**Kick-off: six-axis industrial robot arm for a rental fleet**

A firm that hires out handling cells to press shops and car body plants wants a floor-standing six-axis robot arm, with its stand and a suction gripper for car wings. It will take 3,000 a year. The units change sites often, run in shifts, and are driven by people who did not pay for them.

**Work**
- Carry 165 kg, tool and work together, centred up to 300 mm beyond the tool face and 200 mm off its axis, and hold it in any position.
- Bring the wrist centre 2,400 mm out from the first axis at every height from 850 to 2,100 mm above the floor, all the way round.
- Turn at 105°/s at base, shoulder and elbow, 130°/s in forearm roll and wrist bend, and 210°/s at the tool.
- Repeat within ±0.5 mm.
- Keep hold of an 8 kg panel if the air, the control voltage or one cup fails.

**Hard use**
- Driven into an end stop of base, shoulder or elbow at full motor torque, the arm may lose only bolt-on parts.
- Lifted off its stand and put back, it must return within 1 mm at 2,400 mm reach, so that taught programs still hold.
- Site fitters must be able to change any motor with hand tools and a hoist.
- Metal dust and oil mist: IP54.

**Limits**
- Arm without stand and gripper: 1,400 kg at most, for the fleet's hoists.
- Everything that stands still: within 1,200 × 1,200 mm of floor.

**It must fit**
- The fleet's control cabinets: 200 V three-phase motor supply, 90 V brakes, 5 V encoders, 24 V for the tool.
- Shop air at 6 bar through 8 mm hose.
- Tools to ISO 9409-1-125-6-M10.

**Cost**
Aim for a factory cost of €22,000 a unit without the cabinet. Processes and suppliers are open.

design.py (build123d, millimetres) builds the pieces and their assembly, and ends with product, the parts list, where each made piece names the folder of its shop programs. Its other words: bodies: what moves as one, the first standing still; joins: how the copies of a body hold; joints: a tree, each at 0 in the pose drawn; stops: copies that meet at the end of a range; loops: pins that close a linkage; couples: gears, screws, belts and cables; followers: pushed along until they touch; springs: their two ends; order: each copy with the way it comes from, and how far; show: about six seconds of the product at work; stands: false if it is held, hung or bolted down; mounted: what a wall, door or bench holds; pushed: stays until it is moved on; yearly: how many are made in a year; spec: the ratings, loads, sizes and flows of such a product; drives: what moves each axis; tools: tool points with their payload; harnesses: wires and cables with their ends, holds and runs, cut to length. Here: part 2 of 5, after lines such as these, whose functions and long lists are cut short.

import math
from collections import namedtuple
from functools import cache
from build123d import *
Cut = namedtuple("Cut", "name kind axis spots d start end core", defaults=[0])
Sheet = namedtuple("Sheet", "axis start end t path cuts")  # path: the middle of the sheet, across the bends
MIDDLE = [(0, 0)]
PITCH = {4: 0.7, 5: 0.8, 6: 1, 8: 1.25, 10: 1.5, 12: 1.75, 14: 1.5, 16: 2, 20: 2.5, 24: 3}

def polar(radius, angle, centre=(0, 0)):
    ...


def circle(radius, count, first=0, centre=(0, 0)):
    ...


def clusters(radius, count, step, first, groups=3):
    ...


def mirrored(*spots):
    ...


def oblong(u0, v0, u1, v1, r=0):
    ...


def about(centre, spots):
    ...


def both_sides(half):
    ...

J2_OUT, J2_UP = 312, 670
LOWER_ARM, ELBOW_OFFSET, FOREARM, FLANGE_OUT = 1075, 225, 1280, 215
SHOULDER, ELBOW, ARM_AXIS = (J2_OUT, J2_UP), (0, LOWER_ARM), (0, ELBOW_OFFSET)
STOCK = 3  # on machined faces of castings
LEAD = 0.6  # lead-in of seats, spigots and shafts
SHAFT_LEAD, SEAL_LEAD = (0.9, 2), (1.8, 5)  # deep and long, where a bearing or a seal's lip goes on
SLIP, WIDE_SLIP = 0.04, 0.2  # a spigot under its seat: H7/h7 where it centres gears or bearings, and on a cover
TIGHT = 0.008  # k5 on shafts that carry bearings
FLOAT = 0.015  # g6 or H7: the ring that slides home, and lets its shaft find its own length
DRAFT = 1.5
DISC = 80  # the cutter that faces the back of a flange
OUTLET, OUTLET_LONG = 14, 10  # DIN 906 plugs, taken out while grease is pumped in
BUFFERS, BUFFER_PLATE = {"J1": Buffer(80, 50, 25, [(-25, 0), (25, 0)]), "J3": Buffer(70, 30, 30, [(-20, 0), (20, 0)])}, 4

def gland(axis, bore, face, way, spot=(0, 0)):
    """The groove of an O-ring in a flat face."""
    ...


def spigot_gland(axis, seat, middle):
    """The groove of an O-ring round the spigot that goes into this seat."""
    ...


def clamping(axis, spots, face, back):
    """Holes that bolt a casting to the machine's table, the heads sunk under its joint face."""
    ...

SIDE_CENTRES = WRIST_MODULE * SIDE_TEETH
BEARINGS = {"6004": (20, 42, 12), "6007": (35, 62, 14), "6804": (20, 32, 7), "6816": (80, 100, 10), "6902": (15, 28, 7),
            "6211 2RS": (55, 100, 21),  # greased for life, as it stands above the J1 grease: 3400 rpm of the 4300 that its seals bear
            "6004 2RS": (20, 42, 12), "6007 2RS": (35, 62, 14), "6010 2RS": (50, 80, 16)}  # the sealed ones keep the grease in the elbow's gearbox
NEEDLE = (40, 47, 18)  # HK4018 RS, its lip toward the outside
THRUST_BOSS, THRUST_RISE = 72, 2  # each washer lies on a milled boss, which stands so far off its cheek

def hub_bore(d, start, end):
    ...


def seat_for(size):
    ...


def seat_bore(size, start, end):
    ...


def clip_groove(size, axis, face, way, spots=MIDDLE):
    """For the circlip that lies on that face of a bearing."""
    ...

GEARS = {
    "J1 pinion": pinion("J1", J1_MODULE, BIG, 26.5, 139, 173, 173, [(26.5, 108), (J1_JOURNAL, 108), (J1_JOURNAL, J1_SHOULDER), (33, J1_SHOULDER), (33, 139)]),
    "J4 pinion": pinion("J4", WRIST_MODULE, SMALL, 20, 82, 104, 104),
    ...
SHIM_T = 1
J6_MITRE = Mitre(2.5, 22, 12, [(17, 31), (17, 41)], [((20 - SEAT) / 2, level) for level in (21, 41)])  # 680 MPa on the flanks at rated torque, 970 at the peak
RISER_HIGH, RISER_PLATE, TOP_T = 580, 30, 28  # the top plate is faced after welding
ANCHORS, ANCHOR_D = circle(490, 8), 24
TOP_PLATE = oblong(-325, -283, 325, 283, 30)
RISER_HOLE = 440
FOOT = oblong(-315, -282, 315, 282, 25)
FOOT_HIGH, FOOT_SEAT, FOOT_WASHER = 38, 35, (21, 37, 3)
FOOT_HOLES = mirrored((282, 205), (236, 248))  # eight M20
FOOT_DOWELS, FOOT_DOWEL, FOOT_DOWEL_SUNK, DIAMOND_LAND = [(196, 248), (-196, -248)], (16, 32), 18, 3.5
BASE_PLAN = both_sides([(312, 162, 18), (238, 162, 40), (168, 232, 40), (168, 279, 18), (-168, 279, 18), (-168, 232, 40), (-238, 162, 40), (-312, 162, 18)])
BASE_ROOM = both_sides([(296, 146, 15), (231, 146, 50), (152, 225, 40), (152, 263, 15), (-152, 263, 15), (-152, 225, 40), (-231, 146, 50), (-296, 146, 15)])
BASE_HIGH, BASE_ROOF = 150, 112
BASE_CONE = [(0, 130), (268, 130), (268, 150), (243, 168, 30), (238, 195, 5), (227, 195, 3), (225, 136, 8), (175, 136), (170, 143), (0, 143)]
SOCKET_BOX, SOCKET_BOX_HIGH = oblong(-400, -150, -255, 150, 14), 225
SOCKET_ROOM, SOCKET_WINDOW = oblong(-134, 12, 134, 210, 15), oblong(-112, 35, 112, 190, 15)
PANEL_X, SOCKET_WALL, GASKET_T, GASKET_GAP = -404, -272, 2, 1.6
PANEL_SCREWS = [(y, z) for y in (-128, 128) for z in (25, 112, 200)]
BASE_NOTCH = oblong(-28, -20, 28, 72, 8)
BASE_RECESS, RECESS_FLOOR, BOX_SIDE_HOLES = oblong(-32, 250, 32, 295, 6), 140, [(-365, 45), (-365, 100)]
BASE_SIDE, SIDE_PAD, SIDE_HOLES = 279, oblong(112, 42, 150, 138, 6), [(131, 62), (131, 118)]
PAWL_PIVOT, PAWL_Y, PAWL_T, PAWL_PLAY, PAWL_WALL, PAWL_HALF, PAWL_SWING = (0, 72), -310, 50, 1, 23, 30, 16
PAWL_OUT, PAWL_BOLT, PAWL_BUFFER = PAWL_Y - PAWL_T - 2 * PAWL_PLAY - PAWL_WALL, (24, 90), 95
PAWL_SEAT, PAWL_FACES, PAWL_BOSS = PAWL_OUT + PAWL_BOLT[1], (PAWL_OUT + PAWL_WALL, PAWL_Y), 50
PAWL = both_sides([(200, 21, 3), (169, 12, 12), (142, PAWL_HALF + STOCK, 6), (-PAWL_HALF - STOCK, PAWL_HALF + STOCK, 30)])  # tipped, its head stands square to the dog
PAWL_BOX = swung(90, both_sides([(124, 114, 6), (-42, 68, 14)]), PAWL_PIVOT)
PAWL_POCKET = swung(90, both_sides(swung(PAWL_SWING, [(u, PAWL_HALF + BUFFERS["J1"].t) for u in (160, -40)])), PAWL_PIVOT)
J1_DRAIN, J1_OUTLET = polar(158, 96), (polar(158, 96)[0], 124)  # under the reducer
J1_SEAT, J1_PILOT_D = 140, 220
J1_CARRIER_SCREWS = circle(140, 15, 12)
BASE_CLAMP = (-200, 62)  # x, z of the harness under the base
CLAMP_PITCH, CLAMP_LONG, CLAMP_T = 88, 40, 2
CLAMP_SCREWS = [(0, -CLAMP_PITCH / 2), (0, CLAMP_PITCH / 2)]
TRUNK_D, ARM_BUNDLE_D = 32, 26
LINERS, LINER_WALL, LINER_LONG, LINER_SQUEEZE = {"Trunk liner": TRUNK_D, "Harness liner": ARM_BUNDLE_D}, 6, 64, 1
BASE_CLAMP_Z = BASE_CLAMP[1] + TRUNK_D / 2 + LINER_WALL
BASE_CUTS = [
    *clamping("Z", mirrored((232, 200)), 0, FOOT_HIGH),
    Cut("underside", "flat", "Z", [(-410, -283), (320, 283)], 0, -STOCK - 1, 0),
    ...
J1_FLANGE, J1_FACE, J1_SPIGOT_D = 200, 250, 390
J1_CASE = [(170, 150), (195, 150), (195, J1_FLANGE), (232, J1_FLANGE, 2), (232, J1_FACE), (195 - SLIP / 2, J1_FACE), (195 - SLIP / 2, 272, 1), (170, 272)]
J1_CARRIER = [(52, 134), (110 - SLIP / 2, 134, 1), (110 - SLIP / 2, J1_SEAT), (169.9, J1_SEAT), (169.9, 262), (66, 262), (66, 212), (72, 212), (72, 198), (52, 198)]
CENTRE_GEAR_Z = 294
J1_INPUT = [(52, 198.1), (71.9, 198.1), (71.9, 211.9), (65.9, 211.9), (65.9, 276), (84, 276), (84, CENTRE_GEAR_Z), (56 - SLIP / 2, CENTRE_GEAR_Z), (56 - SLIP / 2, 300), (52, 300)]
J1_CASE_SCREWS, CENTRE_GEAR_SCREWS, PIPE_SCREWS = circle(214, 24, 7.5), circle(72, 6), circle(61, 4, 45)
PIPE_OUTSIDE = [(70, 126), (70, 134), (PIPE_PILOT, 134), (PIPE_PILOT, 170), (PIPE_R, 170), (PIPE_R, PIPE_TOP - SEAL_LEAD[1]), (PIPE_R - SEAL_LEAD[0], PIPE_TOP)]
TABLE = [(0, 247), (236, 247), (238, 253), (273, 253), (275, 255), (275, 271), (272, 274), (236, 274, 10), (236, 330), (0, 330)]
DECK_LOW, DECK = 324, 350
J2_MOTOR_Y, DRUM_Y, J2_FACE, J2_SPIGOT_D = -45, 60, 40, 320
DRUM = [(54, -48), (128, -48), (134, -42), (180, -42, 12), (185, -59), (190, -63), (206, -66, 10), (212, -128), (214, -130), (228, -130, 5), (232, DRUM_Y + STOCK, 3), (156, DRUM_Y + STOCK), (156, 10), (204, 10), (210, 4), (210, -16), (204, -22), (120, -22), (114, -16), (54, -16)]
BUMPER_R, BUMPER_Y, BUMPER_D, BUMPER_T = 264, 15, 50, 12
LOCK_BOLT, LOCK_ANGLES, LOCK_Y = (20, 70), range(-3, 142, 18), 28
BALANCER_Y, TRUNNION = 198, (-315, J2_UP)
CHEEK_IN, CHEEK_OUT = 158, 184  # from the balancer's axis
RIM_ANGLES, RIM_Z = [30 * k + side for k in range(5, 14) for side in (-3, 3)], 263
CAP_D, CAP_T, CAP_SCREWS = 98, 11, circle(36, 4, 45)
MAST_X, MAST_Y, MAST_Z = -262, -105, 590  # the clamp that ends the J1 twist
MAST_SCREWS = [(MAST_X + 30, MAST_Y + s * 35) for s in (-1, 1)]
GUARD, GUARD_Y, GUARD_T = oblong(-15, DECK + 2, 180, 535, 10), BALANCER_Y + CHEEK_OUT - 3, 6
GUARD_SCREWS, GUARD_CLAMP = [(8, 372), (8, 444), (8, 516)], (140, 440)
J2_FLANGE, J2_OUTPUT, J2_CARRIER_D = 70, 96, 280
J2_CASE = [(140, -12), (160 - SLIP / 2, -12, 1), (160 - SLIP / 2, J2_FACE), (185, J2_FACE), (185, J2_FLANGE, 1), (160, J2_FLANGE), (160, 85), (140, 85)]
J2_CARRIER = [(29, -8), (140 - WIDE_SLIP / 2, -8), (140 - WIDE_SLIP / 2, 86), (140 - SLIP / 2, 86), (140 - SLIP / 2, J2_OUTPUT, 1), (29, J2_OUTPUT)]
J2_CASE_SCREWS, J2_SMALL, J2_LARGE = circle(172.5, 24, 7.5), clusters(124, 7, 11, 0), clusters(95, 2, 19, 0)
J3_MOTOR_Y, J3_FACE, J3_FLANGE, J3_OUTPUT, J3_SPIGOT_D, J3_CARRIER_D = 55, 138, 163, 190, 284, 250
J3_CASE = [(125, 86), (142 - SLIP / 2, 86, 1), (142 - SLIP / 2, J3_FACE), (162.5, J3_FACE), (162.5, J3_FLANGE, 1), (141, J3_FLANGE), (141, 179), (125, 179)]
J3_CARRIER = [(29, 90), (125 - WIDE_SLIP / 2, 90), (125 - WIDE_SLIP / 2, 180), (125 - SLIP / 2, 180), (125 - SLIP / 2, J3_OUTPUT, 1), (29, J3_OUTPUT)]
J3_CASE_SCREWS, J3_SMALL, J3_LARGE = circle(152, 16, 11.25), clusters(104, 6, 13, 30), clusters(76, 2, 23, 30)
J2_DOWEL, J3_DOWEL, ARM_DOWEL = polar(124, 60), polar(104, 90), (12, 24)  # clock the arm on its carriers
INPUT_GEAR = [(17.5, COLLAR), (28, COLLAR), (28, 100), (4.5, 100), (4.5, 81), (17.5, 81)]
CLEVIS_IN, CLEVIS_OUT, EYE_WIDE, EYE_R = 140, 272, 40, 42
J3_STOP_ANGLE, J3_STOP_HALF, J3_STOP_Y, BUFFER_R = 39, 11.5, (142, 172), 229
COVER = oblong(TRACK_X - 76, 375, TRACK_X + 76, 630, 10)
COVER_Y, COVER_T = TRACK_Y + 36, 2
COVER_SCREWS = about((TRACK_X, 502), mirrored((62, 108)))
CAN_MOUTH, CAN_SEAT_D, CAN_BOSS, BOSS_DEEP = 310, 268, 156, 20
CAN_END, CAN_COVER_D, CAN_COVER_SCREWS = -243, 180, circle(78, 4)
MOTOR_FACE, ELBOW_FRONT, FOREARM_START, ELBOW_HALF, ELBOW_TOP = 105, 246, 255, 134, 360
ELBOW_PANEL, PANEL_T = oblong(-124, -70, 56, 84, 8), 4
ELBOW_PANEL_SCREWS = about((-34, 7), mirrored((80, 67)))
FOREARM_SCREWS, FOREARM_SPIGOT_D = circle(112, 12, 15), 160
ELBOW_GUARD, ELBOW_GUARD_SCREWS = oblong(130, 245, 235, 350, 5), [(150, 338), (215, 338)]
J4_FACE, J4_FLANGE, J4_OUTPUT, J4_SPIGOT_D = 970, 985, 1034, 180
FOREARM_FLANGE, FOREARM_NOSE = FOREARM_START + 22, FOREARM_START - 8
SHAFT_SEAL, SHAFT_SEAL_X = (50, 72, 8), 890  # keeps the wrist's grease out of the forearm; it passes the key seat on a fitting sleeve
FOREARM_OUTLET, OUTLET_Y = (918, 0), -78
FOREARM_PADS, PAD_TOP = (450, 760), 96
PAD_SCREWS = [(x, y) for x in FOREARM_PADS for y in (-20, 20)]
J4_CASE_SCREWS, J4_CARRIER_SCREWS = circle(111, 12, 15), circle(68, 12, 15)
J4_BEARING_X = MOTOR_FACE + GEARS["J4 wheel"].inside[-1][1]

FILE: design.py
FOREARM_CUTS = [
    *clamping("X", circle(107, 6), FOREARM_START, FOREARM_FLANGE + 3), *clamping("X", circle(107, 6), J4_FACE, 936),
    Cut("nose", "face", "X", MIDDLE, 172, FOREARM_NOSE - STOCK - 1, FOREARM_NOSE, 60),
    Cut("spigot", "spigot", "X", MIDDLE, FOREARM_SPIGOT_D - SLIP, FOREARM_NOSE, FOREARM_START, 262),
    Cut("bearing seat", "seat", "X", MIDDLE, seat_for("6010 2RS"), FOREARM_NOSE, J4_BEARING_X + BEARINGS["6010 2RS"][2], 68),
    Cut("flange holes", "drill", "X", FOREARM_SCREWS, 13.5, FOREARM_START, FOREARM_FLANGE + 4),
    Cut("screw seats", "under", "X", circle(142, 12, 15), DISC, FOREARM_FLANGE, FOREARM_FLANGE + 12),
    Cut("J4 face", "face", "X", MIDDLE, 248, J4_FACE + STOCK + 1, J4_FACE, 170),
    Cut("J4 case seat", "seat", "X", MIDDLE, J4_SPIGOT_D, J4_FACE, J4_FACE - 22, 172),
    Cut("J4 case screws", "tap", "X", J4_CASE_SCREWS, 10, J4_FACE, J4_FACE - 18),
    Cut("equipment pads", "tap", "Z", PAD_SCREWS, 8, PAD_TOP, PAD_TOP - 16),
    Cut("seal seat", "seat", "X", MIDDLE, SHAFT_SEAL[1], 900, SHAFT_SEAL_X, 64),
    Cut("outlet seat", "sink", "Y", [FOREARM_OUTLET], 24, OUTLET_Y - 23, OUTLET_Y),
    Cut("grease outlet", "tap", "Y", [FOREARM_OUTLET], OUTLET, OUTLET_Y, OUTLET_Y + 21),
]
J4_CASE = [(84, 950), (90 - SLIP / 2, 950, 1), (90 - SLIP / 2, J4_FACE), (122, J4_FACE), (122, J4_FLANGE, 1), (100, J4_FLANGE), (100, 1005), (98, 1005), (98, 1008), (100, 1008), (100, 1029), (84, 1029)]
J4_CARRIER = [(35, 954), (83.9, 954), (83.9, 1029.5), (84 - SLIP / 2, 1029.5), (84 - SLIP / 2, J4_OUTPUT, 1), (20, J4_OUTPUT), (20, 1022), (35, 1022)]
J4_INPUT = [(34.9, 925), (34.9, 1021.9), (20, 1021.9), (20, 975), (25, 975), (25, 925)]

# ---------------------------------------------------------------- wrist, from its centre
WRIST_FACE, WRIST_FLANGE, WRIST_PILOT_D = -212, -195, 100
ADAPTER_FACE = J4_OUTPUT - FOREARM
NOSE_BEARINGS, NOSE_END = (-94, -148), -73
NOSE_CLIP = NOSE_BEARINGS[0] + BEARINGS["6007"][2]
ADAPTER_OUTSIDE = [(100, ADAPTER_FACE - 4), (100, WRIST_FACE), *[(WRIST_PILOT_D / 2 - SLIP, WRIST_FACE + x) for x in (0, 10)], (39, WRIST_FACE + 10), (39, NOSE_END)]
ADAPTER_INSIDE = [(84, ADAPTER_FACE - 4), (84, ADAPTER_FACE), (27, ADAPTER_FACE), (27, NOSE_BEARINGS[1]), *seat_bore("6007", NOSE_BEARINGS[1], NOSE_END)]
WRIST_SCREWS = circle(90, 16, 11.25)
ADAPTER_CUTS = [
    Cut("carrier screw seats", "sink", "Z", J4_CARRIER_SCREWS, 18, WRIST_FACE, WRIST_FACE - 12),
    Cut("carrier screws", "drill", "Z", J4_CARRIER_SCREWS, 11, ADAPTER_FACE, WRIST_FACE - 10),
    Cut("wrist screws", "tap", "Z", WRIST_SCREWS, 8, WRIST_FACE, WRIST_FACE - 21),
    clip_groove("6007", "Z", NOSE_CLIP, 1),
]
NECK_R = 58
NECK = [(0, WRIST_FACE - STOCK), (100, WRIST_FACE - STOCK), (100, WRIST_FLANGE + 2, 2), (64, WRIST_FLANGE + STOCK, 12), (NECK_R, -150, 60), (NECK_R, -125, 60), (53, -92, 80), (53, -20), (0, -20)]
NECK_ROOM = [(0, WRIST_FACE - 10), (46, WRIST_FACE - 10), (46, -125), (43, -92), (43, -48), (45.5, -42), (45.5, 0), (0, 0)]
J5_FACE, J5_FLANGE, J5_OUTPUT, J5_SPIGOT_D, BARREL_END = -76, -90, -134, 160, 92
BARREL = [(0, J5_FACE - STOCK), (111.5, J5_FACE - STOCK), (111.5, -60, 4), (92, -54, 20), (68, -34, 17), (68, BARREL_END + STOCK), (0, BARREL_END + STOCK)]
BARREL_ROOM = [(0, -90), (76, -90), (76, -62, 4), (54, -42, 15), (54, 58, 6), (46, 60), (46, 100), (0, 100)]
J5_CASE_SCREWS = circle(103, 12, 15)
J5_CARRIER_SCREWS = clusters(63, 3, 18, 0) + clusters(43, 1, 0, 0)
FORK_BEARING_Y, FORK_SEAL, FORK_SEAL_Y = 68, (80, 100, 10), 81
# the fork's bearing and seal run on a hardened and ground sleeve, which retaining compound bonds and seals on its spigot
FORK_SPIGOT, FORK_SLEEVE, FORK_R = 70, (FORK_BEARING_Y - SEAL_LEAD[1], 95), (BEARINGS["6816"][0] - FLOAT) / 2
SLEEVE_OUTSIDE = [(FORK_R - SEAL_LEAD[0], FORK_SLEEVE[0]), (FORK_R, FORK_BEARING_Y), (FORK_R, FORK_SLEEVE[1])]
SLEEVE_INSIDE = [(FORK_SPIGOT / 2 + SLIP, level) for level in FORK_SLEEVE]
STOP_PAD, STOP_T, STOP_SCREWS = oblong(-184, -22, -134, 22, 5), 4, [(-174, -11), (-174, 11)]
STOP_Z = NECK_R + 2
WRIST_GLAND = gland("X", 107, WRIST_FACE, 1)
WRIST_CUTS = [
    WRIST_GLAND,
    Cut("flange", "face", "X", MIDDLE, 204, WRIST_FACE - STOCK - 1, WRIST_FACE, 88),
    Cut("pilot", "seat", "X", MIDDLE, WRIST_PILOT_D, WRIST_FACE, WRIST_FACE + 12, 92),
    Cut("flange holes", "drill", "X", WRIST_SCREWS, 9, WRIST_FACE, WRIST_FLANGE + 4),
    Cut("flange back", "back", "X", MIDDLE, 162, WRIST_FLANGE, WRIST_FLANGE + 12, 204),
    Cut("J5 face", "face", "Y", MIDDLE, 228, J5_FACE - STOCK - 1, J5_FACE, 150),
    Cut("J5 case seat", "seat", "Y", MIDDLE, J5_SPIGOT_D, J5_FACE, J5_FACE + 11, 152),
    Cut("J5 case screws", "tap", "Y", J5_CASE_SCREWS, 8, J5_FACE, J5_FACE + 24),
    Cut("barrel end", "face", "Y", MIDDLE, 140, BARREL_END + STOCK + 1, BARREL_END, 88),
    Cut("fork bearing seat", "seat", "Y", MIDDLE, seat_for("6816"), BARREL_END, FORK_BEARING_Y, 92),
    *[Cut("stop seat", "flat", "Z", [(-186, -36), (-121, 36)], 0, s * (STOP_Z + 12), s * STOP_Z) for s in (-1, 1)],
    *[Cut("stop screws", "tap", "Z", STOP_SCREWS, 6, s * STOP_Z, s * (STOP_Z - 8)) for s in (-1, 1)],
]
J5_CASE = [(76, -66), (80 - SLIP / 2, -66, 1), (80 - SLIP / 2, J5_FACE), (112, J5_FACE), (112, J5_FLANGE, 1), (95, J5_FLANGE), (95, -130), (76, -130)]
J5_CARRIER = [(16, -68), (75.9, -68), (75.9, J5_OUTPUT), (20 - SLIP / 2, J5_OUTPUT), (20 - SLIP / 2, J5_OUTPUT - 5, 1), (3, J5_OUTPUT - 5), (3, -120), (16, -120)]
STUB_R = 10 + TIGHT / 2
J5_INPUT = [(0, -35), (STUB_R, -35, 1), (STUB_R, -58), (15.9, -58), (15.9, -119.9), (0, -119.9)]
J6_FACE, J6_FLANGE, J6_OUTPUT, J6_SPIGOT_D, J6_FLATS = 142, 156, 197, 90, 176
CASE_IN, CASE_FLOOR, CASE_OUT, CASE_FRONT, SWIVEL_STAY = 98, 114, 146, SIDE_CENTRES + 74, (109, 0)
SIDE_SHAFTS = [(0, 0), (SIDE_CENTRES, 0)]
SIDE_BEARINGS, SIDE_GEAR_Y = (42, 94), 138
CIRCLIP_Y = SIDE_BEARINGS[1] + BEARINGS["6004"][2]  # it takes the mitre gears' thrust
GEAR_CASE, GEAR_CASE_ROOM = oblong(-74, -73, CASE_FRONT, 73, 46), oblong(-61, -61, SIDE_CENTRES + 61, 61, 60)
FRONT_PLATE = both_sides([(J6_FACE + STOCK, 88, 2), (139, 84, 4), (120, 54, 10)])
PLATE_FOOT = both_sides([(J6_FACE + STOCK, 90, 3), (106, 90, 6), (106, 44, 10), (114, 20, 10)])
BULGE_R, RAW_GAP = 38, 3.5  # in the wrist, whatever moves keeps about this gap to a face that stays as cast
MITRE_ROOM = [(0, -32.5), (BULGE_R - 5, -32.5, 12), (BULGE_R - 5, 34, 3), (0, 34)]
BULGE, BULGE_ROOM = both_sides([(130, BULGE_R), (SIDE_CENTRES - BULGE_R, BULGE_R, BULGE_R - 1)]), oblong(-32.5, -32.5, 34, 32.5, 12)  # the mouth's corners stay 3 inside the J6 seat
COVER_FACE = [(-76, -75), (CASE_FRONT + 2, 75)]
GEAR_COVER_SCREWS = about((SIDE_CENTRES / 2, 0), mirrored((SIDE_CENTRES / 2 + 55, 52)) + [(0, 66), (0, -66)])
PLATE_SCREWS = [(128, z) for z in (-72, -28, 0, 28, 72)]
PLATE_DOWELS, PLATE_DOWEL, PLATE_HOLES = [(120, -50), (120, 50)], (16, 40), [(135, -48), (135, 48)]  # the two pins alone bear the peak torque, at 134 MPa
DOWEL_FOOT = J5_OUTPUT + 22  # the pins are captive between the floors of their holes
DOWEL_HEAD = DOWEL_FOOT - PLATE_DOWEL[1]
J6_CASE_SCREWS = clusters(87.5, 4, 24, 0, groups=2)
TILT_CUTS = [
    Cut("J6 face", "flat", "X", [(J5_OUTPUT - 8, -100), (CASE_IN - 1, 100)], 0, J6_FACE + STOCK + 1, J6_FACE),
    Cut("J6 case seat", "seat", "X", MIDDLE, J6_SPIGOT_D, J6_FACE, J6_FACE - 8, 54),
    Cut("J6 case screws", "tap", "X", J6_CASE_SCREWS, 8, J6_FACE, J6_FACE - 13),
    Cut("equipment hole", "tap", "X", [SWIVEL_STAY], 6, CASE_FRONT, CASE_FRONT - 14),
    Cut("cover face", "flat", "Y", COVER_FACE, 0, CASE_OUT + STOCK + 1, CASE_OUT),
    Cut("bearing seats", "seat", "Y", SIDE_SHAFTS, seat_for("6004"), CASE_FLOOR, SIDE_BEARINGS[0]),
    clip_groove("6004", "Y", CIRCLIP_Y, 1, SIDE_SHAFTS),
    Cut("shaft holes", "sink", "Y", SIDE_SHAFTS, 36, SIDE_BEARINGS[0], 30),
    Cut("cover screws", "tap", "Y", GEAR_COVER_SCREWS, 6, CASE_OUT, CASE_OUT - 14),
    Cut("sleeve seat", "spigot", "Y", MIDDLE, FORK_SPIGOT, *FORK_SLEEVE, 90),
    Cut("plate face", "flat", "Y", [(102, -92), (148, 92)], 0, J5_OUTPUT - STOCK - 1, J5_OUTPUT),
    Cut("plate screws", "tap", "Y", PLATE_SCREWS, 10, J5_OUTPUT, J5_OUTPUT + 20),
    Cut("dowels", "ream", "Y", PLATE_DOWELS, PLATE_DOWEL[0], J5_OUTPUT, DOWEL_FOOT),
]
PLATE_OUT = J5_OUTPUT - 26
SIDE_PLATE = both_sides([(J6_FACE, 90, 4), (-100, 103, 97)])
SIDE_PLATE_CUTS = [
    Cut("inner face", "flat", "Y", [(-103, -103), (145, 103)], 0, J5_OUTPUT + STOCK + 1, J5_OUTPUT),
    Cut("pilot", "seat", "Y", MIDDLE, 40, J5_OUTPUT, J5_OUTPUT - 6),
    Cut("screw holes", "drill", "Y", J5_CARRIER_SCREWS + PLATE_SCREWS, 11, J5_OUTPUT, PLATE_OUT - 2),
    Cut("dowels", "ream", "Y", PLATE_DOWELS, PLATE_DOWEL[0], J5_OUTPUT, DOWEL_HEAD - 1),
    Cut("dowel vents", "drill", "Y", PLATE_DOWELS, 8, J5_OUTPUT, PLATE_OUT - 2),
    Cut("equipment holes", "tap", "Y", PLATE_HOLES, 6, PLATE_OUT, PLATE_OUT + 12),
    Cut("screw seats", "sink", "Y", J5_CARRIER_SCREWS + PLATE_SCREWS, 18, PLATE_OUT - 1, PLATE_OUT + 11),
    Cut("J5 grease inlet", "tap", "Y", MIDDLE, 6, PLATE_OUT, J5_OUTPUT - 4),
]
GEAR_COVER_OUT, COVER_INLETS, COVER_OUTLET = CASE_OUT + 16, [(-30, 27), (-30, -27)], (140, 0)
COVER_SPOT = GEAR_COVER_OUT - 1
GEAR_COVER_CUTS = [
    Cut("joint face", "flat", "Y", COVER_FACE, 0, CASE_OUT - STOCK - 1, CASE_OUT),
    Cut("outer face", "flat", "Y", COVER_FACE, 0, GEAR_COVER_OUT + STOCK + 1, GEAR_COVER_OUT),
    Cut("screw holes", "drill", "Y", GEAR_COVER_SCREWS, 6.6, CASE_OUT, GEAR_COVER_OUT + 1),
    Cut("screw seats", "sink", "Y", GEAR_COVER_SCREWS, 11, GEAR_COVER_OUT + 1, GEAR_COVER_OUT - 7),
    Cut("spot faces", "sink", "Y", [*COVER_INLETS, COVER_OUTLET], 20, GEAR_COVER_OUT + 1, COVER_SPOT),
    Cut("grease inlets", "tap", "Y", COVER_INLETS, 6, COVER_SPOT, CASE_OUT - 2),
    Cut("grease outlet", "tap", "Y", [COVER_OUTLET], OUTLET, COVER_SPOT, CASE_OUT + 2),
]
J6_CASE = [(35, 135), (45 - SLIP / 2, 135, 1), (45 - SLIP / 2, J6_FACE), (96, J6_FACE), (96, J6_FLANGE, 1), (80, J6_FLANGE), (80, 178), (79, 178), (79, 180), (80, 180), (80, 196), (72, 196), (72, 150), (35, 150)]
J6_INLET, J6_INLET_Y = (171, 0), -79  # from here grease passes the reducer, the mitre gears and the lay shaft's bearings to the gear cover's outlet
J6_CARRIER = [(19, 150.1), (71.9, 150.1), (71.9, J6_OUTPUT), (25 - SLIP / 2, J6_OUTPUT), (25 - SLIP / 2, J6_OUTPUT + 10, 1), (0, J6_OUTPUT + 10), (0, 185), (16, 185), (16, 153), (19, 153)]
J6_INPUT = [(0, 131), (STUB_R, 131, 1), (STUB_R, 152), (15.9, 152), (15.9, 184.9), (0, 184.9)]
# tool flange to ISO 9409-1-125-6-M10
FLANGE_OUTSIDE = [(80, J6_OUTPUT), (80, FLANGE_OUT)]
FLANGE_INSIDE = [(25, J6_OUTPUT), (25, FLANGE_OUT - 8), (40, FLANGE_OUT - 8), (40, FLANGE_OUT)]
FLANGE_SCREWS, TOOL_SCREWS, TOOL_DOWEL = clusters(62, 2, 30, 90) + clusters(49.5, 2, 19, 90), circle(62.5, 6), [polar(62.5, 30)]
FLANGE_CUTS = [
    Cut("carrier screw seats", "sink", "Z", FLANGE_SCREWS, 15, FLANGE_OUT, FLANGE_OUT - 9),
    Cut("carrier screws", "drill", "Z", FLANGE_SCREWS, 9, FLANGE_OUT, J6_OUTPUT - 1),
    Cut("tool screws", "tap", "Z", TOOL_SCREWS, 10, FLANGE_OUT, J6_OUTPUT - 3),
    Cut("tool dowel", "ream", "Z", TOOL_DOWEL, 10, FLANGE_OUT, FLANGE_OUT - 11),
]
# The J5 and J6 shafts end in sliding keyed couplings inside the wrist adapter, which comes off with both stubs and their mitre gears;
# the J4 reducer and the shaft seal then pass over the shafts' ends, and no gear is pulled
J5_JOINT, J6_JOINT, SLIDE = -214, -189, 0.03
J5_SOCKET, STUB_BEARING, J5_STUB_KEY, J5_STUB_END = (ADAPTER_FACE + 2, J5_JOINT + 2), -160, -69, -57
RUN_OUT = Cut("keyway run-out", "drill", "X", [(0, J5_SOCKET[1])], 12, 24, 15)
J5_STUB_OUTSIDE = [(24, J5_SOCKET[0]), (24, NOSE_BEARINGS[1] - 2), (21, NOSE_BEARINGS[1] - 2), (21, NOSE_BEARINGS[1]), *[((35 + TIGHT) / 2, x) for x in (NOSE_BEARINGS[1], J5_STUB_END)]]
J5_STUB_INSIDE = [*[((35 + SLIDE) / 2, x) for x in (J5_SOCKET[0], STUB_BEARING)], *seat_bore("6804", STUB_BEARING, STUB_BEARING + 8), (13.5, STUB_BEARING + 8), (13.5, STUB_BEARING + 10),
                  (11.5, STUB_BEARING + 10), (11.5, J5_STUB_END)]
MUFF_OUTSIDE = [(16, J6_JOINT - 23), (16, J6_JOINT + 27)]
MUFF_INSIDE = hub_bore(20, J6_JOINT - 23, J6_JOINT) + [((20 + SLIDE) / 2, x) for x in (J6_JOINT, J6_JOINT + 27)]
# shafts: diameter, bore, ends, middles of the keys, the face on which the bearing stops, middle of the sliding key; the long ones from J3
Shaft = namedtuple("Shaft", "d bore start end keys stop slide", defaults=[None, None])
SHAFTS = {
    "J4 shaft": Shaft(50, 38, MOTOR_FACE + 99, 974, (MOTOR_FACE + 123, 946), J4_BEARING_X + BEARINGS["6010 2RS"][2]),
    "J5 shaft": Shaft(35, 23, MOTOR_FACE + 60, FOREARM + J5_JOINT, (MOTOR_FACE + 72.5,), slide=FOREARM + J5_JOINT - 16),
    "J6 shaft": Shaft(20, 0, MOTOR_FACE + 25, FOREARM + J6_JOINT - 1, (MOTOR_FACE + 36.5, FOREARM + J6_JOINT - 13)),
    "J6 stub": Shaft(20, 0, J6_JOINT + 1, -21, (-32.5,), -J6_MITRE.hub[-1][1] - SHIM_T - BEARINGS["6004"][2], J6_JOINT + 15.5),
    "Side shaft": Shaft(20, 0, 21, SIDE_GEAR_Y, (32.5, SIDE_GEAR_Y - 12), SIDE_BEARINGS[1]),
}
LATHE_LENGTH = 300  # longer shafts are ground from bright stock, and have no shoulder
SHAFT_COLLAR = 26
NOSE_GAP, SIDE_GAP = NOSE_BEARINGS[0] - NOSE_BEARINGS[1] - BEARINGS["6007"][2], SIDE_BEARINGS[1] - SIDE_BEARINGS[0] - BEARINGS["6004"][2]
# the sleeves lie between outer rings, so that a pair of bearings is pressed home past its balls
SPACERS = {"Nose spacer": (36, 42, NOSE_GAP), "Nose sleeve": (55, 61.8, NOSE_GAP), "Side sleeve": (36, 41.8, SIDE_GAP)}

PINS = {"Trunnion": CHEEK_OUT - CAN_BOSS + NEEDLE[2], "Balancer pin": CLEVIS_OUT - CLEVIS_IN}
# a nipple sunk in each cap feeds the needles: past the trunnion's end, and between the eye's two cups
EYE_MIDDLE, NIPPLE_SEATS = BALANCER_Y - CLEVIS_OUT, {"Trunnion": 0, "Balancer pin": -27}
GREASE_WAYS = {"Trunnion": [Cut("grease way", "drill", "Z", MIDDLE, 5, -PINS["Trunnion"], -9)],
               "Balancer pin": [Cut("grease way", "drill", "Z", MIDDLE, 5, NIPPLE_SEATS["Balancer pin"], EYE_MIDDLE - 2), Cut("grease way", "drill", "Y", [(0, EYE_MIDDLE)], 3, 21, 0)]}
PIN_CUTS = {name: [Cut("screw seats", "sink", "Z", CAP_SCREWS, 11, CAP_T, CAP_T - 6), Cut("screw holes", "drill", "Z", CAP_SCREWS, 6.6, CAP_T, -1),
                   Cut("nipple seat", "sink", "Z", MIDDLE, 18, CAP_T, seat), Cut("nipple", "tap", "Z", MIDDLE, 6, seat, seat - 7), *GREASE_WAYS[name]] for name, seat in NIPPLE_SEATS.items()}
PIPE_CUTS = [Cut("screw holes", "drill", "Z", PIPE_SCREWS, 6.6, PIPE_OUTSIDE[0][1], PIPE_OUTSIDE[1][1] + 1)]
GEAR_CUTS = {"Centre gear": [Cut("screw holes", "drill", "Z", CENTRE_GEAR_SCREWS, 9, 0, 15)], "Side gear": [Cut("puller threads", "tap", "Z", circle(32, 2, 90), 8, 0, 21)],
             **{name: [clip_groove(size, "Z", GEARS[name].start, -1)] for name, size in (("J4 wheel", "6007 2RS"), ("J5 wheel", "6004 2RS"))}}
SHAFT_THREAD = 24


def tapped(axis, spots, d, start, deep):
    return Cut("tapped holes", "tap", axis, spots, d, start, start + deep)


DRAIN_GLAND = gland("Z", 13, J1_SEAT, 1, J1_DRAIN)
# the reducers' parts: joint, axis, profile, cuts, grams
REDUCER_PARTS = {
    "J1 reducer case": ("J1", "Z", J1_CASE, [Cut("screw holes", "hole", "Z", J1_CASE_SCREWS, 13.5, J1_FACE, J1_FLANGE)], 39000),
    "J1 reducer carrier": ("J1", "Z", J1_CARRIER, [tapped("Z", J1_CARRIER_SCREWS, 16, J1_SEAT, 30), tapped("Z", PIPE_SCREWS, 6, J1_CARRIER[0][1], 15),
                                                   Cut("drain", "hole", "Z", [J1_DRAIN], 10, J1_SEAT, 170), DRAIN_GLAND], 56000),
    "J1 reducer input": ("J1", "Z", J1_INPUT, [tapped("Z", CENTRE_GEAR_SCREWS, 8, CENTRE_GEAR_Z, -15)], 5000),
    "J2 reducer case": ("J2", "Y", J2_CASE, [Cut("screw holes", "hole", "Y", J2_CASE_SCREWS, 13.5, J2_FACE, J2_FLANGE)], 17000),
    "J2 reducer carrier": ("J2", "Y", J2_CARRIER, [tapped("Y", J2_SMALL, 12, J2_OUTPUT, -26), tapped("Y", J2_LARGE, 16, J2_OUTPUT, -32),
                                                   Cut("dowel", "hole", "Y", [J2_DOWEL], ARM_DOWEL[0], J2_OUTPUT, J2_OUTPUT - 14)], 42000),
    "J2 reducer input": ("J2", "Z", INPUT_GEAR, [], 1200),
    "J3 reducer case": ("J3", "Y", J3_CASE, [Cut("screw holes", "hole", "Y", J3_CASE_SCREWS, 13.5, J3_FACE, J3_FLANGE)], 11200),
    "J3 reducer carrier": ("J3", "Y", J3_CARRIER, [tapped("Y", J3_SMALL, 10, J3_OUTPUT, -22), tapped("Y", J3_LARGE, 16, J3_OUTPUT, -32),
                                                   Cut("dowel", "hole", "Y", [J3_DOWEL], ARM_DOWEL[0], J3_OUTPUT, J3_OUTPUT - 14)], 28400),
    "J3 reducer input": ("J3", "Z", INPUT_GEAR, [], 1200),
    "J4 reducer case": ("J4", "X", J4_CASE, [Cut("screw holes", "hole", "X", J4_CASE_SCREWS, 11, J4_FACE, J4_FLANGE)], 5650),
    "J4 reducer carrier": ("J4", "X", J4_CARRIER, [tapped("X", J4_CARRIER_SCREWS, 10, J4_OUTPUT, -22)], 8900),
    "J4 reducer input": ("J4", "Z", J4_INPUT, [], 1600),
    "J5 reducer case": ("J5", "Y", J5_CASE, [Cut("screw holes", "hole", "Y", J5_CASE_SCREWS, 9, J5_FACE, J5_FLANGE)], 4550),
    "J5 reducer carrier": ("J5", "Y", J5_CARRIER, [tapped("Y", J5_CARRIER_SCREWS, 10, J5_OUTPUT, 20)], 7000),
    "J5 reducer input": ("J5", "Z", J5_INPUT, [], 430),
    "J6 reducer case": ("J6", "X", J6_CASE, [Cut("screw holes", "hole", "X", J6_CASE_SCREWS, 9, J6_FACE, J6_FLANGE),
                                             Cut("nipple seat", "hole", "Y", [J6_INLET], 11, J6_INLET_Y - 2, J6_INLET_Y), tapped("Y", [J6_INLET], 6, J6_INLET_Y, 8)], 3250),
    "J6 reducer carrier": ("J6", "X", J6_CARRIER, [tapped("X", FLANGE_SCREWS, 8, J6_OUTPUT, -20)], 5000),
    "J6 reducer input": ("J6", "Z", J6_INPUT, [], 280),
}
# each reducer's pair of angular-contact main bearings (bore, outside, width, levels) and its output seal (bore, outside, width, level)
MAIN_BEARINGS = {"J1": (316, 366, 26, (166, 232)), "J2": (263, 304, 20, (-4, 52)), "J3": (230, 270, 18, (94, 148)),
                 "J4": (152, 184, 12, (972, 1008)), "J5": (138, 170, 12, (-121, -90)), "J6": (134, 154, 8, (153, 180))}
OUTPUT_SEALS = {"J1": (340, 368, 10, 152), "J2": (280, 304, 8, 75), "J3": (250, 272, 8, 169), "J4": (168, 186, 6, 1022), "J5": (152, 170, 6, -129), "J6": (144, 157, 6, 189)}
REDUCER_GLANDS = {
    "J1 reducer case": spigot_gland("Z", J1_SPIGOT_D, J1_FACE + 10), "J1 reducer carrier": gland("Z", 107, J1_CARRIER[0][1], 1),
    "J2 reducer case": spigot_gland("Y", J2_SPIGOT_D, J2_FACE - 10), "J2 reducer carrier": gland("Y", 119, J2_OUTPUT, -1),
    "J3 reducer case": spigot_gland("Y", J3_SPIGOT_D, J3_FACE - 10), "J3 reducer carrier": gland("Y", 119, J3_OUTPUT, -1),
    "J4 reducer case": spigot_gland("X", J4_SPIGOT_D, J4_FACE - 10), "J4 reducer carrier": gland("X", 107, J4_OUTPUT, -1),
    "J5 reducer case": spigot_gland("Y", J5_SPIGOT_D, J5_FACE + 5), "J5 reducer carrier": gland("Y", 50, J5_OUTPUT, 1),
    "J6 reducer case": spigot_gland("X", J6_SPIGOT_D, J6_FACE - 3),
}
INPUT_KEYS = {"J5 reducer input": -47, "J6 reducer input": 142}

# ---------------------------------------------------------------- panels, covers and clamps
PANEL = PANEL_X - GASKET_GAP - PANEL_T
SOCKET_PANEL = oblong(-139, 14, 139, 211, 8)
SOCKETS = [(-15, 112), (-75, 112)]  # power and signal
SOCKET_CUT, SOCKET_SCREWS, SOCKET_BACK = (17.5, 54), mirrored((16, 65)), 8  # heavy-duty housing, size 24B
BASE_AIR, BATTERY_BOX = (50, 60), (62, 138)
BATTERY_SCREWS, BATTERY_LID_SCREWS, BATTERY_HIGH = mirrored((30, 45)), [(-32, 0), (32, 0)], 66
CELL_D, CELL_LONG, CELLS = 34.2, 61.5, mirrored((18, 18))  # IEC LR20
ELBOW_AIR, TOOL_SOCKET, SPARE_PORTS = (-78, -10), (-40, 25), [(8, -22), (8, 30)]
FITTING_D, FITTING_OUT, FITTING_IN, BLANK_LONG = 16, 14, 18, 11
PANEL_TAPS = [s for spot in SOCKETS for s in about(spot, SOCKET_SCREWS)] + about(BATTERY_BOX, BATTERY_SCREWS)
FLOOR_PLATE_CUTS = [Cut("anchor holes", "hole", "Z", ANCHORS, 38, 0, RISER_PLATE), Cut("cable way", "hole", "Z", MIDDLE, RISER_HOLE, 0, RISER_PLATE)]
CAN_COVER_CUTS = [Cut("screw holes", "hole", "Z", CAN_COVER_SCREWS, 6.6, 0, COVER_T), Cut("vent", "hole", "Z", MIDDLE, 5, 0, COVER_T)]


def pierced(axis, spots, d, level):
    return Cut("holes", "hole", axis, spots, d, level - 8, level + 8)

# axis, underside, thickness, outline, cuts
PLATES = {
    "Riser top plate": ("Z", -TOP_T, RISER_PLATE, TOP_PLATE, [
        *clamping("Z", mirrored((232, 200)), 0, -TOP_T),
        Cut("top", "flat", "Z", [TOP_PLATE[0][:2], TOP_PLATE[2][:2]], 0, STOCK, 0), Cut("foot dowels", "ream", "Z", FOOT_DOWELS, FOOT_DOWEL[0], 0, -FOOT_DOWEL_SUNK),
        Cut("cable way", "hole", "Z", MIDDLE, RISER_HOLE, STOCK, -TOP_T), Cut("foot bolts", "tap", "Z", FOOT_HOLES, 20, 0, -TOP_T - 6)]),
    "J1 stop": ("Z", 0, PAWL_T, PAWL, [
        Cut("pivot", "drill", "Z", MIDDLE, PAWL_BOLT[0] + 0.5, PAWL_T, -1),
        *[Cut("buffer seat", "flat", "Y", [(-40, -1), (150, PAWL_T + 1)], 0, s * (PAWL_HALF + STOCK + 1), s * PAWL_HALF) for s in (-1, 1)],
        *[Cut("buffer screws", "tap", "Y", about((PAWL_BUFFER, PAWL_T / 2), BUFFERS["J1"].screws), 6, s * PAWL_HALF, s * (PAWL_HALF - 14)) for s in (-1, 1)]]),
    "Panel gasket": ("X", PANEL_X - GASKET_T, GASKET_T, SOCKET_PANEL, [
        pierced("X", PANEL_SCREWS, 6.6, PANEL_X), Cut("window", "window", "X", [SOCKET_WINDOW[0][:2], SOCKET_WINDOW[2][:2]], 30, PANEL_X - 8, PANEL_X + 8)]),
    "Socket panel": ("X", PANEL, PANEL_T, SOCKET_PANEL, [
        pierced("X", PANEL_SCREWS, 6.6, PANEL_X), pierced("X", [BASE_AIR, BATTERY_BOX], FITTING_D + 0.4, PANEL_X),
        Cut("socket screws", "tap", "X", PANEL_TAPS, 4, PANEL, PANEL_X + 2),
        *[Cut("socket", "window", "X", about(spot, mirrored(SOCKET_CUT)[2::-2]), 4, PANEL_X - 8, PANEL_X + 8) for spot in SOCKETS]]),
    "Elbow panel": ("X", ELBOW_FRONT, PANEL_T, ELBOW_PANEL, [pierced("X", ELBOW_PANEL_SCREWS, 6.6, ELBOW_FRONT), pierced("X", [ELBOW_AIR, TOOL_SOCKET, *SPARE_PORTS], FITTING_D + 0.4, ELBOW_FRONT)]),
    "Cable cover": ("Y", COVER_Y, COVER_T, COVER, [pierced("Y", COVER_SCREWS, 6.6, COVER_Y)]),
    "Elbow guard": ("Y", ELBOW_HALF, PANEL_T, ELBOW_GUARD, [pierced("Y", ELBOW_GUARD_SCREWS, 6.6, ELBOW_HALF)]),
    "Cable guard": ("Y", GUARD_Y, GUARD_T, GUARD, [pierced("Y", GUARD_SCREWS, 9, GUARD_Y), tapped("Y", about(GUARD_CLAMP, CLAMP_SCREWS), 6, GUARD_Y, GUARD_T + 2)]),
    "J5 stop": ("Z", STOP_Z, STOP_T, STOP_PAD, [pierced("Z", STOP_SCREWS, 6.6, STOP_Z)]),
}


def saddle(bundle):
    liner = bundle + 2 * LINER_WALL
    foot, top, half, end = CLAMP_T / 2, liner - LINER_SQUEEZE + CLAMP_T / 2, (liner + CLAMP_T) / 2, CLAMP_PITCH / 2 + 10
    path = [(-end, foot), (-half, foot), (-half, top), (half, top), (half, foot), (end, foot)]
    return Sheet("X", -CLAMP_LONG / 2, CLAMP_LONG / 2, CLAMP_T, path, [pierced("Z", CLAMP_SCREWS, 6.6, foot)])


MAST_T = 6
TRAY, TRAY_HALF, TRAY_HIGH, TRAY_T = (310, 785), 72, 50, 4
VALVE_X, VALVE_LONG, VALVE_FOOT = 610, 150, 8
VALVE_SCREWS = [(-60, -36), (60, 36)]
TRAY_PATH = [(-TRAY_HALF, PAD_TOP + TRAY_HIGH), (-TRAY_HALF, PAD_TOP + TRAY_T / 2), (TRAY_HALF, PAD_TOP + TRAY_T / 2), (TRAY_HALF, PAD_TOP + TRAY_HIGH)]
TRAY_HOLES = [(TRAY[0] + 25 + 17 * k, PAD_TOP + (23, 38)[k % 2]) for k in range(26)]
BENT = {
    "Valve tray": Sheet("X", *TRAY, TRAY_T, TRAY_PATH, [
        pierced("Z", PAD_SCREWS, 9, PAD_TOP), *[pierced("Y", TRAY_HOLES, 10, side * TRAY_HALF) for side in (-1, 1)],
        Cut("valve screws", "tap", "Z", about((VALVE_X, 0), VALVE_SCREWS), 4, PAD_TOP + TRAY_T, PAD_TOP - 2)]),
    "Trunk clamp": saddle(TRUNK_D),
    "Harness clamp": saddle(ARM_BUNDLE_D),
    "Cable mast": Sheet("Y", MAST_Y - 56, MAST_Y + 56, MAST_T, [(MAST_X + 48, DECK + MAST_T / 2), (MAST_X - MAST_T / 2, DECK + MAST_T / 2), (MAST_X - MAST_T / 2, MAST_Z + 22)], [
        pierced("Z", MAST_SCREWS, 9, DECK), Cut("clamp screws", "tap", "X", [(MAST_Y + v, MAST_Z) for _, v in CLAMP_SCREWS], 6, MAST_X - MAST_T, MAST_X + 3)]),
}

# ---------------------------------------------------------------- dressing and gripper
RAIL_D, RAIL_WALL, RAIL_BEND = 33.7, 3.2, 70
RAIL_FRONT, RAIL_ENDS, RAIL_Z = 430, (-290, 80), -18
RAIL_HALF = TOP_PLATE[2][1] + RAIL_D / 2
BOX, BOX_HIGH = oblong(RAIL_FRONT - 70, -510, RAIL_FRONT + 70, -54, 6), 98
BOX_SCREWS, BOX_LID_SCREWS = (about((RAIL_FRONT, -282), mirrored(corner)) for corner in ((48, 190), (60, 218)))
SHELF_Z, SHELF_T = RAIL_Z + RAIL_D / 2, 6
PLATES["Box shelf"] = ("Z", SHELF_Z, SHELF_T, BOX, [pierced("Z", BOX_SCREWS, 9, SHELF_Z)])
DRESS_X, DRESS_BORE, DRESS_LONG, DRESS_TOP, DRESS_EAR = 818, 152, 56, 92, 14
DRESS_SCREW, GUIDE_SCREWS, GUIDE_HIGH, HOSE_D = (0, 101), [(0, -30), (0, 30)], 60, 8
GRIPPER_FACE, SWIVEL_D, SWIVEL_OUTLET = FLANGE_OUT + 20, 184, polar(69, -17)  # the outlet lies between a tool screw and a foot screw
SWIVEL_RING = (FLANGE_OUT + 2, GRIPPER_FACE - 2)
GRIPPER_OUTSIDE = [(FLANGE_INSIDE[-1][0] - SLIP / 2, FLANGE_OUT - 6), (FLANGE_INSIDE[-1][0] - SLIP / 2, FLANGE_OUT), (80, FLANGE_OUT), (80, GRIPPER_FACE)]
BOOM_OUT, FOOT_T, FOOT_SCREWS = 42, 11, mirrored((48, 44))
GRIPPER_CUTS = [
    Cut("tool screw seats", "sink", "Z", TOOL_SCREWS, 18, GRIPPER_FACE, GRIPPER_FACE - 11),
    Cut("tool screws", "drill", "Z", TOOL_SCREWS, 11, GRIPPER_FACE, FLANGE_OUT - 1),
    Cut("dowel", "ream", "Z", TOOL_DOWEL, 10, GRIPPER_FACE, FLANGE_OUT - 1),
    Cut("foot screws", "tap", "Z", FOOT_SCREWS, 10, GRIPPER_FACE, FLANGE_OUT),
    Cut("air outlet", "hole", "Z", [SWIVEL_OUTLET], HOSE_D, GRIPPER_FACE, FLANGE_OUT + 5),
]
TUBES = {"Boom": (60, 5, -610, 190), "Spine": (40, 4, -60, 540), "Cup arm": (25, 3, -260, 260)}  # outside, wall, ends
CAPPED, PLUG_SHANK = {**TUBES, "Rail": (RAIL_D, RAIL_WALL)}, 12
CROSS_CLAMPS = {"Boom cross clamp": (60, 40), "Spine cross clamp": (40, 25), "Stem cross clamp": (25, 25)}
COLLAR_WALL, COLLAR_LONG, EAR_HALF, EAR_SCREW, SLIT = 8, 44, 13, 13, 2
SPINE_Z, SPINE_TURN, CUP_ARMS, CUP_SPAN = -560, 12, (150, 480), 220
STEM, CUP_D, CUP_HIGH = (-190, 60), 80, 42
EJECTOR_Z, EJECTOR_OUT, EJECTOR_LONG, EJECTOR_SCREWS = -310, 70, 110, [(0, -40), (0, 40)]
EJECTOR_PORTS = (-27, -9, 9, 27)
WRIST_BUNDLE_D, SWIVEL_LEAD, RING_LEAD = 12, polar(69, 17), 194  # the union's sockets: a spot on its hub, and an angle on its ring
TUBE_CUTS = {"Boom": [tapped("X", about((0, EJECTOR_Z), EJECTOR_SCREWS), 5, TUBES["Boom"][0] / 2, -8)]}
MARK, MARK_T, MARK_BED = oblong(-6, -5, 6, 5, 1), 0.8, 0.03  # zero marks: the lines of each pair meet where its axis is at 0


# ================================================================ features
def point(axis, level, spot=(0, 0)):
    u, v = spot
    return Vector({"X": (level, u, v), "Y": (u, level, v), "Z": (u, v, level)}[axis[-1]])


def place(axis, level=0, spot=(0, 0), turn=0):
    """Stands a piece's z along "+X", "-Y" and so on."""
    way = point(axis, -1 if axis[0] == "-" else 1)
    return Plane(point(axis, level, spot), x_dir=point(axis, 0, (1, 0)), z_dir=way).location * Rot(0, 0, turn)


def across(axis, level):
    return {"X": Plane.YZ.offset(level), "Y": Plane.XZ.offset(-level), "Z": Plane.XY.offset(level)}[axis]


def rounds(corners):
    """Each corner as the start, middle and end of its arc, and the radius, positive where it turns left."""
    arcs = []
    for before, (u, v, *r), after in zip([corners[-1], *corners], corners, [*corners[1:], corners[0]]):
        here = Vector(u, v)
        if not r or not r[0]:
            arcs.append((here, here, here, 0))
            continue
        back, on = (Vector(*before[:2]) - here).normalized(), (Vector(*after[:2]) - here).normalized()
        half = math.acos(back.dot(on)) / 2
        leg, rise = r[0] / math.tan(half), r[0] / math.sin(half) - r[0]
        arcs.append((here + back * leg, here + (back + on).normalized() * rise, here + on * leg, math.copysign(r[0], on.cross(back).Z)))
    return arcs


def outline(plane, corners):
    arcs = rounds(corners)
    with BuildSketch(plane) as sketch:
        with BuildLine():
            for (start, middle, end, r), following in zip(arcs, [*arcs[1:], arcs[0]]):
                if r:
                    ThreePointArc(start, middle, end)
                Line(end, following[0])
        make_face()
    return sketch.sketch


def prism(axis, start, end, corners, draft=0, edge=0, both=False):
    """An outline extruded from start to end, narrowing by its draft, with the far edge (or both) rounded."""
    with BuildPart() as block:
        extrude(outline(across(axis, start), corners), abs(end - start), dir=point(axis, end - start).normalized(), taper=draft)
        if edge:
            ends = block.faces().sort_by(Axis((0, 0, 0), point(axis, end - start)))
            fillet(ends[-1].edges() + (ends[0].edges() if both else []), edge)
    return block.part


def pad(*sizes, **options):
    add(prism(*sizes, **options))


def pocket(*sizes, **options):
    add(prism(*sizes, **options), mode=Mode.SUBTRACT)


def turned(axis, profile, spot=(0, 0)):
    """A profile revolved about an axis through the spot."""
    origin, out = point(axis, 0, spot), point(axis, 0, (0, -1))
    with BuildPart() as body:
        revolve(outline(Plane(origin, x_dir=out, z_dir=out.cross(point(axis, 1))), profile), Axis(origin, point(axis, 1)))
    return body.part


def boss(axis, spot, d, start, end, edge=2, draft=2 * DRAFT):
    add(turned(axis, [(0, start), (d / 2 + abs(end - start) * math.tan(math.radians(draft)), start), (d / 2, end, edge), (0, end)], spot))


def ring(bore, d, start, end):
    return [(bore / 2, start), (d / 2, start), (d / 2, end), (bore / 2, end)]


def cut_profile(cut):
    """What the tools of a round cut take away."""
    way, r = math.copysign(1, cut.end - cut.start), cut.d / 2
    if cut.kind == "seat":
        return [(0, cut.start), (r + LEAD, cut.start), (r, cut.start + way * LEAD), (r, cut.end), (0, cut.end)]
    if cut.kind == "spigot":
        return [(r - LEAD, cut.start), (cut.core / 2, cut.start), (cut.core / 2, cut.end), (r, cut.end), (r, cut.start + way * LEAD)]
    if cut.kind in ("back", "gland", "trough"):
        return ring(cut.d, cut.core, cut.start, cut.end)
    if cut.kind in ("face", "sink", "hole", "under", "groove"):
        return ring(0, cut.d, cut.start, cut.end)
    d, deep = pilot_drill(cut)
    floor = cut.start + way * deep
    return [(0, cut.start), (r, cut.start), (r, cut.end), *[(d / 2, cut.end), (d / 2, floor)] * (cut.kind != "drill"), (0, floor + way * 0.3 * d)]


def pilot_drill(cut):
    """Size and depth of the drill that a hole begins with."""
    deep = abs(cut.end - cut.start)
    if cut.kind == "tap":
        return round(cut.d - PITCH[cut.d] + 0.01, 1), deep + 3 * PITCH[cut.d]
    return (cut.d - (0.2 if cut.d <= 13 else 0.5), deep + 1) if cut.kind == "ream" else (cut.d, deep)


def machine(cuts):
    """Takes the listed faces, seats and holes out of the part that is being built."""
    tools = []
    for cut in cuts:
        if cut.kind in ("flat", "window", "walls"):
            tools.append(prism(cut.axis, cut.start, cut.end, oblong(*cut.spots[0], *cut.spots[1], cut.d / 2)))
        else:
            tool = turned(cut.axis, cut_profile(cut))
            tools += [Pos(point(cut.axis, 0, spot)) * tool for spot in cut.spots]
    if tools:
        add(tools, mode=Mode.SUBTRACT)


def broken(side, outward, lead=LEAD):
    """One side of a turned piece, listed toward +z, with a lead-in on every edge that stands out."""
    steps = [(side[0][0] - outward, side[0][1]), *side, (side[-1][0] - outward, side[-1][1])]
    points = []
    for (r0, z0), (r, z), (r1, z1) in zip(steps, steps[1:], steps[2:]):
        if r and z0 == z and (r - r0) * outward > lead:
            points += [(r - outward * lead, z), (r, z + lead)]
        elif r and z1 == z and (r - r1) * outward > lead:
            points += [(r, z - lead), (r - outward * lead, z)]
        else:
            points.append((r, z))
    return points


def lathed(outside, inside=None):
    inside = inside or [(0, outside[0][1]), (0, outside[-1][1])]
    return turned("Z", broken(outside, 1) + broken(inside, -1)[::-1])


def finished(blank, cuts):
    with BuildPart() as piece:
        add(blank)
        machine(cuts)
    return piece.part


# ================================================================ castings
@cache
def cast_base():
    with BuildPart() as base:
        pad("Z", -STOCK, FOOT_HIGH, FOOT, DRAFT, edge=4)
        pad("Z", -STOCK, BASE_HIGH, BASE_PLAN, DRAFT, edge=10)
        add(turned("Z", BASE_CONE))
        add(turned("Z", [(0, 200), (227, 200), *BASE_CONE[6:]]), mode=Mode.SUBTRACT)
        pad("Z", -STOCK, SOCKET_BOX_HIGH, SOCKET_BOX, DRAFT, edge=6)
        pad("X", PANEL_X + 24, PANEL_X, oblong(-140, 12, 140, 213, 8))
        pocket("Z", -STOCK - 1, BASE_ROOF, BASE_ROOM, DRAFT, edge=8)
        pad("Z", -STOCK, BASE_ROOF + 5, oblong(268, -42, 302, 42, 8))
        pad("Y", 14 - BASE_SIDE, PAWL_OUT, PAWL_BOX, edge=4)
        pocket("Y", PAWL_FACES[0] - THRUST_RISE, PAWL_FACES[1] + THRUST_RISE, PAWL_POCKET)
        for side, face in zip((-1, 1), PAWL_FACES):
            boss("Y", PAWL_PIVOT, PAWL_BOSS, face + side * 5, face - side * STOCK, 1)
        boss("Y", J1_OUTLET, 26, BASE_SIDE - 10, BASE_SIDE, 1)
        for side in (-1, 1):
            pad("Y", side * (BASE_SIDE - 10), side * BASE_SIDE, SIDE_PAD)
        pocket("X", -382, SOCKET_WALL, SOCKET_ROOM)
        pocket("X", PANEL_X - 1, -380, SOCKET_WINDOW)
        pocket("X", 280, 320, BASE_NOTCH)
        pocket("Z", 175, RECESS_FLOOR, BASE_RECESS, 2 * DRAFT)
        pad("Z", BASE_ROOF + 5, BASE_CLAMP_Z, oblong(BASE_CLAMP[0] - 24, -60, BASE_CLAMP[0] + 24, 60, 8), 2 * DRAFT)
        add(turned("Z", [(0, 100), (107, 100), (105, 150), (0, 150)]), mode=Mode.SUBTRACT)
    return base.part


def make_base():
    return finished(cast_base(), BASE_CUTS)


def bumper_place(angle):
    """On the flank of the drum's lug that faces the arm."""
    toward = 90 if angle < 90 else -90
    return Plane(point("Y", BUMPER_Y, polar(BUMPER_R, angle, SHOULDER)), x_dir=(0, 1, 0), z_dir=point("Y", 0, polar(1, angle + toward))).location


def buffer_place(side):
    """On a flank of the elbow's lug."""
    angle = J3_STOP_ANGLE + side * J3_STOP_HALF
    return Plane(point("Y", sum(J3_STOP_Y) / 2, polar(BUFFER_R, angle)), x_dir=point("Y", 0, polar(1, angle)), z_dir=point("Y", 0, polar(1, angle + side * 90))).location


def on_rim(axis, angle, r, level, lean=0):
    """Stands a piece on a round face, its x along the axis; lean is the rise of the radius along it."""
    out, along = point(axis, 0, polar(1, angle)), point(axis, 1)
    return Plane(out * r + along * level, x_dir=along + out * lean, z_dir=out - along * lean).location


BUMPER_HOLE, BUFFER_HOLE = Cut("bumper stud", "tap", "Z", MIDDLE, 10, 0, -18), Cut("buffer screws", "tap", "Z", BUFFERS["J3"].screws, 6, 0, -14)
RIM_HOLE, RIM_PLACES = Cut("switch cam holes", "tap", "Z", MIDDLE, 8, 0, -12), [on_rim("Z", angle, TABLE[4][0], RIM_Z) for angle in RIM_ANGLES]
LOCK_HOLE, LOCK_PLACES = Cut("J2 lock holes", "tap", "Z", MIDDLE, LOCK_BOLT[0], 0, -22), [Pos(J2_OUT, 0, J2_UP) * on_rim("Y", angle, DRUM[10][0], LOCK_Y) for angle in LOCK_ANGLES]
